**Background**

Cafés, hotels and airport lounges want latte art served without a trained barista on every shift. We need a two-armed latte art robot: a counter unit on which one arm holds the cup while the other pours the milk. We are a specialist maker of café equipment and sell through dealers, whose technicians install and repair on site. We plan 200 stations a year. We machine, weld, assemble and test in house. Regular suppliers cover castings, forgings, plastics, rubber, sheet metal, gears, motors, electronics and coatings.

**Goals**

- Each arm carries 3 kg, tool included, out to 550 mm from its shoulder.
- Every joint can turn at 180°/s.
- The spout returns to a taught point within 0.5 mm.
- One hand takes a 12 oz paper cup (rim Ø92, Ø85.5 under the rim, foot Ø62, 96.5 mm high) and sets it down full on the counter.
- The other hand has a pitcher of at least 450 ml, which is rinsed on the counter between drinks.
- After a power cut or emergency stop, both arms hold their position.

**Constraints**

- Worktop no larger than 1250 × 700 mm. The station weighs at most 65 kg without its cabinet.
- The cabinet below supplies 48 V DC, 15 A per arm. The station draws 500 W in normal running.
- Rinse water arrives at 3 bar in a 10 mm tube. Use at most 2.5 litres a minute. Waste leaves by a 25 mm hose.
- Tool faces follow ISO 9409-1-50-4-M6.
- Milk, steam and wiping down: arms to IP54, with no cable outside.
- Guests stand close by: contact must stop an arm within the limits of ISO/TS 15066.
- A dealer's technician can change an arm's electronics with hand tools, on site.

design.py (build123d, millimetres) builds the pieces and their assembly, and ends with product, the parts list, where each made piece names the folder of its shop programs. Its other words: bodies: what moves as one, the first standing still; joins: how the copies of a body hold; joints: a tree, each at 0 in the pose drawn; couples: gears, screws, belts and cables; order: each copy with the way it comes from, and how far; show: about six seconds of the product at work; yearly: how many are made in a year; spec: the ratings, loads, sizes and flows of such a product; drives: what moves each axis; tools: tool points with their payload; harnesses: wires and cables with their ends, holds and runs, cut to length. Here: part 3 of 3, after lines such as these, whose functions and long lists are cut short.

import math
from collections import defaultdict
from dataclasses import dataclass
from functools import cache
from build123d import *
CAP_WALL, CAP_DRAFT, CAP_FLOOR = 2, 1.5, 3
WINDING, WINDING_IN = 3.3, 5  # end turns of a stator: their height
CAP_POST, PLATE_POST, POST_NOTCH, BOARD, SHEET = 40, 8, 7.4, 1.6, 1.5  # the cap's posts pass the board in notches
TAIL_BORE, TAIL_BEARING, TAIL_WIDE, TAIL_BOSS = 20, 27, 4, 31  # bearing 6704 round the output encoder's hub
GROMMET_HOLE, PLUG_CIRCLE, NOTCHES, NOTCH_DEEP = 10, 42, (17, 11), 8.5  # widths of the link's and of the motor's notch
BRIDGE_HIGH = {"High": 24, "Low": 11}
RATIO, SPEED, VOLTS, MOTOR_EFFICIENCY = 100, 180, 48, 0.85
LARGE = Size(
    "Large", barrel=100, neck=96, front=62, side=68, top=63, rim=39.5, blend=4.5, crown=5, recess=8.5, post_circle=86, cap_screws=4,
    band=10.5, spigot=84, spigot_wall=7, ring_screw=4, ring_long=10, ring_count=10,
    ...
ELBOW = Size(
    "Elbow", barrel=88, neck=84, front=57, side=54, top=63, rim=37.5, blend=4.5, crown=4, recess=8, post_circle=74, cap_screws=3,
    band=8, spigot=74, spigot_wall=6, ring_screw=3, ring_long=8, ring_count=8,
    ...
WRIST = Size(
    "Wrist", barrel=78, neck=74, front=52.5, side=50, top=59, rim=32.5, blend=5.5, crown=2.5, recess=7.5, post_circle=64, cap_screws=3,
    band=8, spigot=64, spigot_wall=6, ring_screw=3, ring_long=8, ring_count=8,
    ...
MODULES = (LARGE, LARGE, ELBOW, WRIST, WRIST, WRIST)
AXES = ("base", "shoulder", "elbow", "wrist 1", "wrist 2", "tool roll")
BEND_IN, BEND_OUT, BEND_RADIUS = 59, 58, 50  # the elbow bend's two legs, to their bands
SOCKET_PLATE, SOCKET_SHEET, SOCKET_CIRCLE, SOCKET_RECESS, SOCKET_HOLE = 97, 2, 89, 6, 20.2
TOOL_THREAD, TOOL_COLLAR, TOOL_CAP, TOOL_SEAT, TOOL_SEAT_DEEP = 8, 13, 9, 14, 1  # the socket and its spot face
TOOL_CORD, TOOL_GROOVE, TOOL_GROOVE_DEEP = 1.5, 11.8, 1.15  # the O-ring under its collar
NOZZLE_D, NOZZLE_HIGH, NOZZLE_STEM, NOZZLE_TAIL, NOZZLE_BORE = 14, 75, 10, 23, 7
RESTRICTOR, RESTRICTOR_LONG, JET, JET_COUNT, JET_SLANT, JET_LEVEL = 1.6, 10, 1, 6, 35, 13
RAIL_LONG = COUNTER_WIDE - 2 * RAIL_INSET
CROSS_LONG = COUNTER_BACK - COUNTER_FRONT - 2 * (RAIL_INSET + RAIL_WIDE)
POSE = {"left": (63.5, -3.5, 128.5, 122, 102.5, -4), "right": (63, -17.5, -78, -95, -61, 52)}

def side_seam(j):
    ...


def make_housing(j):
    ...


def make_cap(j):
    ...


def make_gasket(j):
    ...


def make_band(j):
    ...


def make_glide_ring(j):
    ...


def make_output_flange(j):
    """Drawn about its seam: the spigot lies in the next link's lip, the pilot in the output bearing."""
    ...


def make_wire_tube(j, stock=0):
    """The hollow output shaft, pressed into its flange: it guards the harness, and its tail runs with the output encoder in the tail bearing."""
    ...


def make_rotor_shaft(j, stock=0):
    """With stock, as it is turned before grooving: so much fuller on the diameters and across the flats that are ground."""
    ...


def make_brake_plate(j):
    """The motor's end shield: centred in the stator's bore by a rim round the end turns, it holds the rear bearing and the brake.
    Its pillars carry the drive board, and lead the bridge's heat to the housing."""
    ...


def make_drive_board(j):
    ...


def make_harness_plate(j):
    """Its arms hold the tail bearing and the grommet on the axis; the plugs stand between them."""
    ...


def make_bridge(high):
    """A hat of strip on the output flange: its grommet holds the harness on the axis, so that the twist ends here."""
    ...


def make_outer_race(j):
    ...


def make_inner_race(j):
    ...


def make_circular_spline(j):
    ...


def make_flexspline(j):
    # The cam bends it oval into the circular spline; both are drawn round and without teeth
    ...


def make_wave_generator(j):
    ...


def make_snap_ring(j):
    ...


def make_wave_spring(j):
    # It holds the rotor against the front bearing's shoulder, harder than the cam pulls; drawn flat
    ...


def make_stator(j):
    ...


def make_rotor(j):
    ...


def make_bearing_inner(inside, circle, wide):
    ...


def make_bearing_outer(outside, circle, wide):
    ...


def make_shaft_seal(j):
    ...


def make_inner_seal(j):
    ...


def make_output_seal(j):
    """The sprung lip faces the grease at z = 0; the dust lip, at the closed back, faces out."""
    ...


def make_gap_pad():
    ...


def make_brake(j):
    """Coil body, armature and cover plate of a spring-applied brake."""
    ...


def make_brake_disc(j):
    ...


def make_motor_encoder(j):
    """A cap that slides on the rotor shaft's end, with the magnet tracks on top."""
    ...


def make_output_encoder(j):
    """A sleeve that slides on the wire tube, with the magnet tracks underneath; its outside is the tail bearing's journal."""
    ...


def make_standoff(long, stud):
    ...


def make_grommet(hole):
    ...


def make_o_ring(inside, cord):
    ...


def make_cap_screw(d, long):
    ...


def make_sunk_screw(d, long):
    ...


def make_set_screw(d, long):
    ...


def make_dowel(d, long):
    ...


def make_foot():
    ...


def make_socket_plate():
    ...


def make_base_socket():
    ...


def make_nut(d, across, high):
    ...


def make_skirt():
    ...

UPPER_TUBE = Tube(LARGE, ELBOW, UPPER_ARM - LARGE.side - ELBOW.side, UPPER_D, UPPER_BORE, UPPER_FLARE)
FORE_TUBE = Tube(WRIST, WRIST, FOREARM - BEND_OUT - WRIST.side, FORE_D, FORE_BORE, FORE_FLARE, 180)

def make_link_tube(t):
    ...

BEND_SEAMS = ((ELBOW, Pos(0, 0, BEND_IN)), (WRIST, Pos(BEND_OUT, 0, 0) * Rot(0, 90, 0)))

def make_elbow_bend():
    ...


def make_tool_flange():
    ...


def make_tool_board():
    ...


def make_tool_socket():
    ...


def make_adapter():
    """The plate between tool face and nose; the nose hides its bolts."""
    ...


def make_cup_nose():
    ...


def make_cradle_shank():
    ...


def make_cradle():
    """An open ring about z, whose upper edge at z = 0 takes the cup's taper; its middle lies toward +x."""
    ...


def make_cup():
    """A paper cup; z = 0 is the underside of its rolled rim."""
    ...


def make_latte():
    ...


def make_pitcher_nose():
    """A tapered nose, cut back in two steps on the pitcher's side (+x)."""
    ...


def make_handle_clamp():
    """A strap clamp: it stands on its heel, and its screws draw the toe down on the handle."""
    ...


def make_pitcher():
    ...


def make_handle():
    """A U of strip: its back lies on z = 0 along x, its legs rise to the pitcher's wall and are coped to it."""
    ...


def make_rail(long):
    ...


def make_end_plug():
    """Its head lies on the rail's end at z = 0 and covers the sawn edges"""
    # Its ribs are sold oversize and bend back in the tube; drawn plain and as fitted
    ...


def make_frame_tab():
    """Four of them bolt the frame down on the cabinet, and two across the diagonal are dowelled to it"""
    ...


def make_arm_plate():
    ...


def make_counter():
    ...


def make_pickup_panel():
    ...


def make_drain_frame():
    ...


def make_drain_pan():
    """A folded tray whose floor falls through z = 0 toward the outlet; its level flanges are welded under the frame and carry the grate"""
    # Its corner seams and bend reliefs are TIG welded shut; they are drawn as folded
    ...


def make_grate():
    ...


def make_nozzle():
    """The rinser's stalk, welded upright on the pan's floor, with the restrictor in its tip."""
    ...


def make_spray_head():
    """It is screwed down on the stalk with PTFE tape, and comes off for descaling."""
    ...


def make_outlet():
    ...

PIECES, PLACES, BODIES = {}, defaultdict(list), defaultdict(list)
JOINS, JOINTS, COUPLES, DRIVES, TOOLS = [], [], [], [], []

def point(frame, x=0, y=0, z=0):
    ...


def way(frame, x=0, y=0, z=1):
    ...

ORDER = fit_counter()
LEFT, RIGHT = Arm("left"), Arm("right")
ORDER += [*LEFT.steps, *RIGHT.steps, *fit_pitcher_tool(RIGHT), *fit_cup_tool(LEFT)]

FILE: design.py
# ================================================================ wiring
# Supply of each arm: 48 V PELV, 750 W, behind a 15 A slow fuse in the cabinet, through the M23 plug under the foot. No mains comes up here.
# Three rails and the CAN bus go from board to board (J1, J2):
#   +48V      the motors only, 15 A on three wires and pins each way; the controller shares this out among the axes. The stop button's first
#             channel opens it; the braking resistor stays on the arm's side. The elbow's board fuses what goes on to the wrists at 7 A (F2).
#   SAFE_48V  brake coils and gate drivers (12 V, U3), 0.7 A, fused at 2 A. The stop button's second channel opens it: no motor can feed it,
#             so the brakes close and the bridges go dead whatever the firmware does.
#   AUX_48V   controllers, encoders and bus (5 V, U4; 3.3 V, U13) and the tool board, 0.6 A, fused at 2 A; it stays on in a stop.
# Motor: three half bridges behind their own fuse F1, with bulk capacitors and a suppressor; J3.1, J3.5, J3.4.
#   Rated and peak: large 6.1 and 9 A, elbow 3.9 and 5.9 A, wrist 2 and 3.1 A.
# Heat: a thermistor in the winding, J3.8 and J3.7, and one between the transistors. From 100 C in the winding or 80 C at the bridge the
#   drive asks for a folded pose; at 120 or 95 C, or with a sensor open or shorted, it closes its brake and switches off.
# Brake: low-side switch Q7, J3.6 and J3.2; once open, it is held at half its voltage, 1.3 W.
# Encoders: U5 and U12 on top of the board (output), U6 under it (motor), no cable.
# The tool board makes 24 V, 0.5 A, fused, for the M8 socket, guards the CAN bus against it, and ends the bus.
# CANH and CANL are one twisted pair from plug to plug, on neighbouring pins. It has no jacket, so that it bears the joints' twist:
#   a full turn adds or takes one of the nine to eleven lays in a hollow shaft.
# There the pair and the other fine-stranded wires lie loose between two grommets on the axis; elsewhere they are twisted together.
LINK_PINS = {1: "+48V", 2: "+48V", 3: "+48V", 4: "SAFE_48V", 5: "CANH", 6: "AUX_48V", 7: "GND", 8: "GND", 9: "GND", 10: "CANL"}
MOTOR_PINS = {1: "U", 5: "V", 4: "W", 6: "SAFE_48V", 2: "BRAKE", 8: "T_MOTOR", 7: "GND"}
TOOL_LINK_PINS = {1: 6, 2: 7, 3: 5, 4: 10}  # the tool board's pin, and the link's pin that feeds it
TOOL_PINS = {1: "TOOL_24V", 2: "CANH", 3: "GND", 4: "CANL"}  # M8 to IEC 61076-2-104: brown, white, blue, black
SUPPLY_AMPS, SAFE_AMPS, AUX_AMPS, WRISTS_FUSE = 15, 0.7, 0.6, 7
CAN_LAY = 12
CAN_PAIR = {net: f"twisted pair, lay {CAN_LAY}, {colour}" for net, colour in (("CANH", "yellow"), ("CANL", "green"))}
LINK_AWG = (22, 22, 22, 26, 26, 26)  # of the power wires that feed each joint
PLUG_TOP = BOARD + 14.1  # a mated Nano-Fit plug, over the board's underside
TWIST_SLACK, BOW_LONG, SOCKET_LEADS, TAPE_IN = 6, 32, 38, 35
ONWARD_LONG = {"base": 110, "shoulder": 95, "wrist 1": 85, "wrist 2": 85, "tool roll": 66}  # from the output's grommet to the far end
UPPER_LINK_LONG, FORE_LINK_LONG = (150, 80, 136), (135, 82, 136)
KEYED = "J1 has the natural housing, whose key differs from the black one of J2"
MOTOR_LEADS = {LARGE: (32, 30, 34), ELBOW: (31, 28, 34), WRIST: (31, 26, 34)}  # stator, brake, both together


def spot(module, r, angle, z):
    return point(module.case * Rot(0, 0, angle), r, 0, z)


def plug(board, ref, **more):
    return {"board": board, "ref": ref, **more}


def link_amps(k):
    """What the motors from joint k outward take at their rated power, as far as the supply gives it."""
    return min(sum(j.amps for j in MODULES[k:]), SUPPLY_AMPS - SAFE_AMPS - AUX_AMPS)


def link_wires(k):
    """The ten wires that feed joint k."""
    kinds = {"+48V": (LINK_AWG[k], "red", link_amps(k) / 3), "GND": (LINK_AWG[k], "black", (link_amps(k) + SAFE_AMPS + AUX_AMPS) / 3),
             "SAFE_48V": (26, "orange", SAFE_AMPS), "AUX_48V": (26, "violet", AUX_AMPS), **{net: (26, core, 0.05) for net, core in CAN_PAIR.items()}}
    names = {"+48V": "FUSED_48V>+48V"} if k == MODULES.index(WRIST) else {}
    return [[names.get(net, net), f"a.{n}", f"b.{n}", "AWG{} flex PTFE {}".format(*kinds[net]), round(kinds[net][2], 2)] for n, net in LINK_PINS.items()]


def tool_link_wires():
    kinds = (("violet", 0.3), ("black", 0.3), *((core, 0.05) for core in CAN_PAIR.values()))
    return [[LINK_PINS[a], f"a.{a}", f"b.{b}", f"AWG26 flex PTFE {colour}", amps] for (b, a), (colour, amps) in zip(TOOL_LINK_PINS.items(), kinds)]


def side_way(module):
    """From the side port, up past brake plate and board, to J2."""
    j = module.j
    gap, over = j.room / 2 - 4.5, j.board + PLUG_TOP + 5.5
    return [spot(module, gap + 1, 0, j.seat), spot(module, gap, 0, j.board), spot(module, gap, 0, over - 7), spot(module, (gap + PLUG_CIRCLE / 2) / 2, 0, over)]


def port_mouth(module):
    return spot(module, module.j.side - 4, 0, 0)


def tapes(tube, t, near, **more):
    """Two holds on a link tube's wall, a finger's length inside each end."""
    return {name: {"by": "tape", "on": tube, "at": point(near, 2.2 - t.bore / 2, 0, z), "along": way(near), **more}
            for name, z in (("s", TAPE_IN), ("e", t.long - TAPE_IN))}


def shaft_harness(module, wires, far, way_on, holds=None):
    """From J1 over to the grommet on the axis, down the hollow shaft, where it twists, to the output's grommet, and on to the far end.
    Its crimped wires are threaded and J1 is pinned before the joint goes on the arm, while both its ends lie open."""
    j, axis = module.j, way(module.case)
    bow = spot(module, PLUG_CIRCLE / 4, j.plug_angles["J1"], j.top - CAP_WALL - 3)
    inner, outer = point(module.at(j.plate - SHEET / 2)), point(module.eye, z=SHEET / 2)
    free = round(math.dist(inner, outer) - SHEET - 3 + TWIST_SLACK)
    return {"name": f"{module.name} link", "after": f"@{module.tail}", "ends": {"a": plug(module.board, "J1", keyed=KEYED, fitted_in_place=True), "b": far},
            "holds": {"g": {"by": module.grommet, "at": inner, "along": axis, "after": module.grommet},
                      "o": {"by": module.outer_grommet, "at": outer, "along": axis, "after": module.outer_grommet}, **(holds or {})},
            "runs": [["a", BOW_LONG, bow, "g", free, "o"], {"via": ["o", *way_on, "b"], "cover": "twisted"}], "wires": wires}


def upper_arm_harness(arm, shoulder, elbow):
    """From J2 to J2."""
    first, second, third = UPPER_LINK_LONG
    via = ["a", first, *side_way(shoulder)[::-1], port_mouth(shoulder), "s", second, "e", third, port_mouth(elbow), *side_way(elbow), "b"]
    return {"name": f"{arm.side} upper arm link", "after": f"@{arm.side} upper arm",
            "holds": tapes(arm.tubes["Upper arm"], UPPER_TUBE, shoulder.case * side_seam(LARGE)),
            "ends": {"a": plug(shoulder.board, "J2"), "b": plug(elbow.board, "J2", after=f"@{elbow.name}")},
            "runs": [{"via": via, "cover": "twisted"}], "wires": link_wires(2)}


def forearm_harness(arm, elbow, wrist):
    first, second, third = FORE_LINK_LONG
    corner = point(arm.bend * Pos(BEND_RADIUS, 0, BEND_RADIUS) * Rot(0, -45, 0), -BEND_RADIUS)
    way_on = [first, corner, "s", second, "e", third, port_mouth(wrist), *side_way(wrist)]
    return shaft_harness(elbow, link_wires(3), plug(wrist.board, "J2", after=f"@{wrist.name}"), way_on,
                         tapes(arm.tubes["Forearm"], FORE_TUBE, arm.bend * BEND_SEAMS[1][1] * Rot(0, 0, 180), after=f"@{arm.side} forearm"))


def next_joint_harness(module, k, other, laid):
    """Straight into the side port of the joint that the output is screwed to."""
    return shaft_harness(module, link_wires(k), plug(other.board, "J2", after=f"@{laid.name}"), [ONWARD_LONG[module.axis], *side_way(other)])

def motor_harness(module):
    """The leads of stator, thermistor and brake: threaded past brake plate and board, then pushed into one plug."""
    j, angle = module.j, module.j.notch_angles[1]
    gap, over, turned = j.room / 2 - 4.5, j.board + PLUG_TOP + 5, module.case * Rot(0, 0, angle)
    stator, brake, both = MOTOR_LEADS[j]
    leads = [*((f"m.{n}", f"AWG{j.lead_awg} PTFE {colour}", j.amps) for n, colour in enumerate(("brown", "black", "grey"), 1)),
             ("k.1", "AWG24 PTFE red", 0.1), ("k.2", "AWG24 PTFE blue", 0.1), *((f"m.{n}", "AWG26 PTFE white", 0.01) for n in (4, 5))]
    return {"name": f"{module.name} motor", "after": module.stator,
            "ends": {"p": plug(module.board, "J3", fitted_in_place=True, after=f"@{module.tail}", amps=6.5),
                     "m": {"on": module.stator, "by": "lead", "at": spot(module, (j.motor - WINDING_IN) / 2 - 1.2, angle, j.stator + j.stack + WINDING),
                           "out": way(turned), "row": way(turned, 0, 1, 0), "pitch": 1.5},
                     "k": {"on": module.brake, "by": "lead", "at": spot(module, j.brake_d / 2, angle + 20, j.brake + 3),
                           "out": way(turned * Rot(0, 0, 20), 1, 0, 0), "row": way(turned), "pitch": 1.3, "after": module.brake}},
            "holds": {"y": {"at": spot(module, gap, angle, j.board - 1), "along": way(turned), "body": module.body}},
            "runs": [["m", stator, "y", both, spot(module, gap, angle, over - 7), spot(module, (gap + j.plug_radii["J3"]) / 2, angle, over), "p"],
                     ["k", brake, "y"]],
            "wires": [[net, lead, f"p.{n}", kind, amps] for (n, net), (lead, kind, amps) in zip(MOTOR_PINS.items(), leads)]}


def arm_harnesses(arm):
    base, shoulder, elbow, wrist1, wrist2, roll = arm.modules
    inlet = {"on": arm.base_socket, "by": "lead", "at": point(arm.base, 0, 0, SOCKET_RECESS - SOCKET_SHEET + 9), "out": way(arm.base), "pitch": 1.6}
    outlet = {"on": arm.tool_socket, "by": "lead", "at": point(arm.port, 0, 0, -6), "out": way(arm.port, z=-1), "pitch": 1}
    # Loops in the foot and in the tool flange let the fitter reach in before these seams are shut.
    foot_loop = [point(arm.base, *p) for p in ((14, 10, 44), (27, 0, 34), (14, -10, 25))]
    tool_loop = [point(roll.seam, *p) for p in ((0, -7, -17), (8, -19, -13), (20, -12, -7), (20, 0, -5))]
    tool_leads = (("brown", 0.5), ("twisted pair white", 0.05), ("blue", 0.5), ("twisted pair black", 0.05))
    return [*map(motor_harness, arm.modules),
            shaft_harness(base, link_wires(0), inlet, [ONWARD_LONG["base"], *foot_loop]),
            next_joint_harness(shoulder, 1, base, shoulder), upper_arm_harness(arm, shoulder, elbow), forearm_harness(arm, elbow, wrist1),
            next_joint_harness(wrist1, 4, wrist2, wrist2), next_joint_harness(wrist2, 5, roll, roll),
            shaft_harness(roll, tool_link_wires(), plug(arm.tool_board, "J1"), [ONWARD_LONG["tool roll"], *tool_loop]),
            {"name": f"{arm.side} tool socket", "after": arm.tool_socket, "ends": {"a": plug(arm.tool_board, "J2", fitted_in_place=True), "b": outlet},
             "runs": [["a", SOCKET_LEADS, "b"]],
             "wires": [[net, f"a.{n}", f"b.{n}", f"AWG26 flex {colour}", amps] for (n, net), (colour, amps) in zip(TOOL_PINS.items(), tool_leads)]}]


HARNESSES = arm_harnesses(LEFT) + arm_harnesses(RIGHT)


CUP_TILTED, CUP_LEVEL = (68, -6, 133, 127, 112, 15), (67.5, -6, 133, 127, 112.5, 0)
POUR_BEGUN, POUR_DONE = (78.5, -7.5, -94, -101.5, -78.5, 45), (98.5, 3, -95.5, -92.5, -98.5, 85)
CUP_CARRIED, CUP_SERVED = (58.5, -2.5, 124.5, 122, 76.5, 0), (58.5, 6.5, 130.5, 137, 76.5, 0)
OVER_RINSER, RINSING = (111.5, -2.5, -111, -113.5, -121.5, -180), (111.5, -24.5, -123.5, -148, -121.5, -180)


def go(seconds, **poses):
    return {"move": {f"{side} {axis}": to - drawn for side, pose in poses.items() for axis, to, drawn in zip(AXES, pose, POSE[side])}, "seconds": seconds}


def rolled(side, angle):
    return (*POSE[side][:5], angle)


SHOW = [go(0.8, left=CUP_TILTED, right=POUR_BEGUN),
        go(1.2, left=CUP_LEVEL, right=POUR_DONE),
        go(0.9, left=CUP_CARRIED, right=rolled("right", 0)),
        go(1.5, left=CUP_SERVED, right=OVER_RINSER),
        go(0.6, right=RINSING),
        go(0.5, left=CUP_CARRIED, right=OVER_RINSER),
        go(1.1, right=rolled("right", 0)),
        go(0.5, **POSE)]


def copies(name, piece):
    return [place * piece for place in PLACES[name]]


if __name__ == "__main__":
    assembly = Compound(children=[
        *copies("Long rail", make_rail(RAIL_LONG)),  # Long rail
        *copies("Cross rail", make_rail(CROSS_LONG)),  # Cross rail
        *copies("End plug", make_end_plug()),  # End plug
        *copies("Arm plate", make_arm_plate()),  # Arm plate
        *copies("Frame tab", make_frame_tab()),  # Frame tab
        *copies("Counter", make_counter()),  # Counter
        *copies("Pickup panel", make_pickup_panel()),  # Pickup panel
        *copies("Drain frame", make_drain_frame()),  # Drain frame
        *copies("Drain pan", make_drain_pan()),  # Drain pan
        *copies("Outlet", make_outlet()),  # Outlet
        *copies("Nozzle", make_nozzle()),  # Nozzle
        *copies("Spray head", make_spray_head()),  # Spray head
        *copies("Grate", make_grate()),  # Grate
        *copies("Foot", make_foot()),  # Foot
        *copies("Socket plate", make_socket_plate()),  # Socket plate
        *copies("Base socket", make_base_socket()),  # Base socket
        *copies("Skirt", make_skirt()),  # Skirt
        *copies("Socket nut", make_nut(20, 24, 3)),  # Socket nut
        *copies("Large housing", make_housing(LARGE)),  # Large housing
        *copies("Large cap", make_cap(LARGE)),  # Large cap
        *copies("Large gasket", make_gasket(LARGE)),  # Large gasket
        *copies("Large band", make_band(LARGE)),  # Large band
        *copies("Large glide ring", make_glide_ring(LARGE)),  # Large glide ring
        *copies("Large output flange", make_output_flange(LARGE)),  # Large output flange
        *copies("Large wire tube", make_wire_tube(LARGE)),  # Large wire tube
        *copies("Large rotor shaft", make_rotor_shaft(LARGE)),  # Large rotor shaft
        *copies("Large brake plate", make_brake_plate(LARGE)),  # Large brake plate
        *copies("Large drive board", make_drive_board(LARGE)),  # Large drive board
        *copies("Large harness plate", make_harness_plate(LARGE)),  # Large harness plate
        *copies("Large outer race", make_outer_race(LARGE)),  # Large outer race
        *copies("Large inner race", make_inner_race(LARGE)),  # Large inner race
        *copies("Large circular spline", make_circular_spline(LARGE)),  # Large circular spline
        *copies("Large flexspline", make_flexspline(LARGE)),  # Large flexspline
        *copies("Large wave generator", make_wave_generator(LARGE)),  # Large wave generator
        *copies("Large output seal", make_output_seal(LARGE)),  # Large output seal
        *copies("Large stator", make_stator(LARGE)),  # Large stator
        *copies("Large rotor", make_rotor(LARGE)),  # Large rotor
        *copies("Large brake", make_brake(LARGE)),  # Large brake
        *copies("Large brake disc", make_brake_disc(LARGE)),  # Large brake disc
        *copies("Large motor encoder", make_motor_encoder(LARGE)),  # Large motor encoder
        *copies("Large output encoder", make_output_encoder(LARGE)),  # Large output encoder
        *copies("Elbow housing", make_housing(ELBOW)),  # Elbow housing
        *copies("Elbow cap", make_cap(ELBOW)),  # Elbow cap
        *copies("Elbow gasket", make_gasket(ELBOW)),  # Elbow gasket
        *copies("Elbow band", make_band(ELBOW)),  # Elbow band
        *copies("Elbow glide ring", make_glide_ring(ELBOW)),  # Elbow glide ring
        *copies("Elbow output flange", make_output_flange(ELBOW)),  # Elbow output flange
        *copies("Elbow wire tube", make_wire_tube(ELBOW)),  # Elbow wire tube
        *copies("Elbow rotor shaft", make_rotor_shaft(ELBOW)),  # Elbow rotor shaft
        *copies("Elbow brake plate", make_brake_plate(ELBOW)),  # Elbow brake plate
        *copies("Elbow drive board", make_drive_board(ELBOW)),  # Elbow drive board
        *copies("Elbow harness plate", make_harness_plate(ELBOW)),  # Elbow harness plate
        *copies("Elbow outer race", make_outer_race(ELBOW)),  # Elbow outer race
        *copies("Elbow inner race", make_inner_race(ELBOW)),  # Elbow inner race
        *copies("Elbow circular spline", make_circular_spline(ELBOW)),  # Elbow circular spline
        *copies("Elbow flexspline", make_flexspline(ELBOW)),  # Elbow flexspline
        *copies("Elbow wave generator", make_wave_generator(ELBOW)),  # Elbow wave generator
        *copies("Elbow output seal", make_output_seal(ELBOW)),  # Elbow output seal
        *copies("Elbow stator", make_stator(ELBOW)),  # Elbow stator
        *copies("Elbow rotor", make_rotor(ELBOW)),  # Elbow rotor
        *copies("Elbow brake", make_brake(ELBOW)),  # Elbow brake
        *copies("Elbow brake disc", make_brake_disc(ELBOW)),  # Elbow brake disc
        *copies("Elbow motor encoder", make_motor_encoder(ELBOW)),  # Elbow motor encoder
        *copies("Elbow output encoder", make_output_encoder(ELBOW)),  # Elbow output encoder
        *copies("Wrist housing", make_housing(WRIST)),  # Wrist housing
        *copies("Wrist cap", make_cap(WRIST)),  # Wrist cap
        *copies("Wrist gasket", make_gasket(WRIST)),  # Wrist gasket
        *copies("Wrist band", make_band(WRIST)),  # Wrist band
        *copies("Wrist glide ring", make_glide_ring(WRIST)),  # Wrist glide ring
        *copies("Wrist output flange", make_output_flange(WRIST)),  # Wrist output flange
        *copies("Wrist wire tube", make_wire_tube(WRIST)),  # Wrist wire tube
        *copies("Wrist rotor shaft", make_rotor_shaft(WRIST)),  # Wrist rotor shaft
        *copies("Wrist brake plate", make_brake_plate(WRIST)),  # Wrist brake plate
        *copies("Wrist drive board", make_drive_board(WRIST)),  # Wrist drive board
        *copies("Wrist harness plate", make_harness_plate(WRIST)),  # Wrist harness plate
        *copies("Wrist outer race", make_outer_race(WRIST)),  # Wrist outer race
        *copies("Wrist inner race", make_inner_race(WRIST)),  # Wrist inner race
        *copies("Wrist circular spline", make_circular_spline(WRIST)),  # Wrist circular spline
        *copies("Wrist flexspline", make_flexspline(WRIST)),  # Wrist flexspline
        *copies("Wrist wave generator", make_wave_generator(WRIST)),  # Wrist wave generator
        *copies("Wrist output seal", make_output_seal(WRIST)),  # Wrist output seal
        *copies("Wrist stator", make_stator(WRIST)),  # Wrist stator
        *copies("Wrist rotor", make_rotor(WRIST)),  # Wrist rotor
        *copies("Wrist brake", make_brake(WRIST)),  # Wrist brake
        *copies("Wrist brake disc", make_brake_disc(WRIST)),  # Wrist brake disc
        *copies("Wrist motor encoder", make_motor_encoder(WRIST)),  # Wrist motor encoder
        *copies("Wrist output encoder", make_output_encoder(WRIST)),  # Wrist output encoder
        *copies("Bearing 6804 inner", make_bearing_inner(LARGE.shaft, LARGE.hub, LARGE.bearing_wide)),  # Bearing 6804 inner
        *copies("Bearing 6804 outer", make_bearing_outer(LARGE.bearing, LARGE.hub, LARGE.bearing_wide)),  # Bearing 6804 outer
        *copies("Shaft seal 20", make_shaft_seal(LARGE)),  # Shaft seal 20
        *copies("Snap ring 20", make_snap_ring(LARGE)),  # Snap ring 20
        *copies("Wave spring 32", make_wave_spring(LARGE)),  # Wave spring 32
        *copies("Bearing 6803 inner", make_bearing_inner(WRIST.shaft, WRIST.hub, WRIST.bearing_wide)),  # Bearing 6803 inner
        *copies("Bearing 6803 outer", make_bearing_outer(WRIST.bearing, WRIST.hub, WRIST.bearing_wide)),  # Bearing 6803 outer
        *copies("Shaft seal 17", make_shaft_seal(WRIST)),  # Shaft seal 17
        *copies("Snap ring 17", make_snap_ring(WRIST)),  # Snap ring 17
        *copies("Wave spring 26", make_wave_spring(WRIST)),  # Wave spring 26
        *copies("Inner seal 18", make_inner_seal(LARGE)),  # Inner seal 18
        *copies("Inner seal 15", make_inner_seal(WRIST)),  # Inner seal 15
        *copies("Bearing 6704 inner", make_bearing_inner(TAIL_BORE, TAIL_BORE + 3, TAIL_WIDE)),  # Bearing 6704 inner
        *copies("Bearing 6704 outer", make_bearing_outer(TAIL_BEARING, TAIL_BORE + 3, TAIL_WIDE)),  # Bearing 6704 outer
        *copies("Gap pad", make_gap_pad()),  # Gap pad
        *copies("Standoff 40", make_standoff(CAP_POST, 10)),  # Standoff 40
        *copies("Standoff 8", make_standoff(PLATE_POST, 6)),  # Standoff 8
        *copies("Upper arm", make_link_tube(UPPER_TUBE)),  # Upper arm
        *copies("Forearm", make_link_tube(FORE_TUBE)),  # Forearm
        *copies("High bridge", make_bridge(BRIDGE_HIGH["High"])),  # High bridge
        *copies("Low bridge", make_bridge(BRIDGE_HIGH["Low"])),  # Low bridge
        *copies("Grommet 4", make_grommet(4)),  # Grommet 4
        *copies("Grommet 3.5", make_grommet(3.5)),  # Grommet 3.5
        *copies("Grommet 2.5", make_grommet(2.5)),  # Grommet 2.5
        *copies("Elbow bend", make_elbow_bend()),  # Elbow bend
        *copies("Tool flange", make_tool_flange()),  # Tool flange
        *copies("Tool board", make_tool_board()),  # Tool board
        *copies("Tool socket", make_tool_socket()),  # Tool socket
        *copies("Socket O-ring", make_o_ring(TOOL_THREAD, TOOL_CORD)),  # Socket O-ring
        *copies("Adapter", make_adapter()),  # Adapter
        *copies("Cup nose", make_cup_nose()),  # Cup nose
        *copies("Cradle shank", make_cradle_shank()),  # Cradle shank
        *copies("Cradle", make_cradle()),  # Cradle
        *copies("Cup", make_cup()),  # Cup
        *copies("Latte", make_latte()),  # Latte
        *copies("Pitcher nose", make_pitcher_nose()),  # Pitcher nose
        *copies("Handle clamp", make_handle_clamp()),  # Handle clamp
        *copies("Handle", make_handle()),  # Handle
        *copies("Pitcher", make_pitcher()),  # Pitcher
        *copies("Sealing screw M2.5x5", make_cap_screw(2.5, 5)),  # Sealing screw M2.5x5
        *copies("Sealing screw M3x8", make_cap_screw(3, 8)),  # Sealing screw M3x8
        *copies("Drive screw M3x20", make_cap_screw(3, 20)),  # Drive screw M3x20
        *copies("Drive screw M3x25", make_cap_screw(3, 25)),  # Drive screw M3x25
        *copies("Drive screw M4x12", make_cap_screw(4, 12)),  # Drive screw M4x12
        *copies("Drive screw M5x12", make_cap_screw(5, 12)),  # Drive screw M5x12
        *copies("Cap screw M2.5x18", make_cap_screw(2.5, 18)),  # Cap screw M2.5x18
        *copies("Cap screw M3x5", make_cap_screw(3, 5)),  # Cap screw M3x5
        *copies("Cap screw M3x8", make_cap_screw(3, 8)),  # Cap screw M3x8
        *copies("Cap screw M5x16", make_cap_screw(5, 16)),  # Cap screw M5x16
        *copies("Cap screw M6x12", make_cap_screw(6, 12)),  # Cap screw M6x12
        *copies("Cap screw M6x25", make_cap_screw(6, 25)),  # Cap screw M6x25
        *copies("Sunk screw M3x8", make_sunk_screw(3, 8)),  # Sunk screw M3x8
        *copies("Sunk screw M4x10", make_sunk_screw(4, 10)),  # Sunk screw M4x10
        *copies("Set screw M3x3", make_set_screw(3, 3)),  # Set screw M3x3
        *copies("Set screw M3x4", make_set_screw(3, 4)),  # Set screw M3x4
        *copies("Set screw M3x5", make_set_screw(3, 5)),  # Set screw M3x5
        *copies("Set screw M4x8", make_set_screw(4, 8)),  # Set screw M4x8
        *copies("Dowel 2x6", make_dowel(2, 6)),  # Dowel 2x6
        *copies("Dowel 3x6", make_dowel(3, 6)),  # Dowel 3x6
        *copies("Dowel 4x8", make_dowel(4, 8)),  # Dowel 4x8
        *copies("Dowel 5x10", make_dowel(5, 10)),  # Dowel 5x10
        *copies("Dowel 6x10", make_dowel(6, 10)),  # Dowel 6x10
    ])

product = {
    "name": "Dual-arm latte art robot",
    "yearly": 200,
    "pieces": PIECES,
    "bodies": dict(BODIES),
    "joins": JOINS,
    "joints": JOINTS,
    "couples": COUPLES,
    "drives": DRIVES,
    "tools": TOOLS,
    "harnesses": HARNESSES,
    "order": ORDER,
    "show": SHOW,
    # All estimates: two arms of 14.2 kg, tools of 1.6 kg, and a counter with frame and drain of 27 kg.
    "spec": {"grams": 2 * 14200 + 1600 + 27000, "volts": VOLTS, "watts": 500, "mates": [[LEFT.flange, "PCD 50"], ["Foot-1", "PCD 110"]],
             "flows": [{"of": "water", "bar": 3, "bore": JET, "in": point(PLACES["Nozzle"][0], z=1 - NOZZLE_TAIL),
                        "out": point(PLACES["Nozzle"][0], z=NOZZLE_HIGH - 1)}]},
}
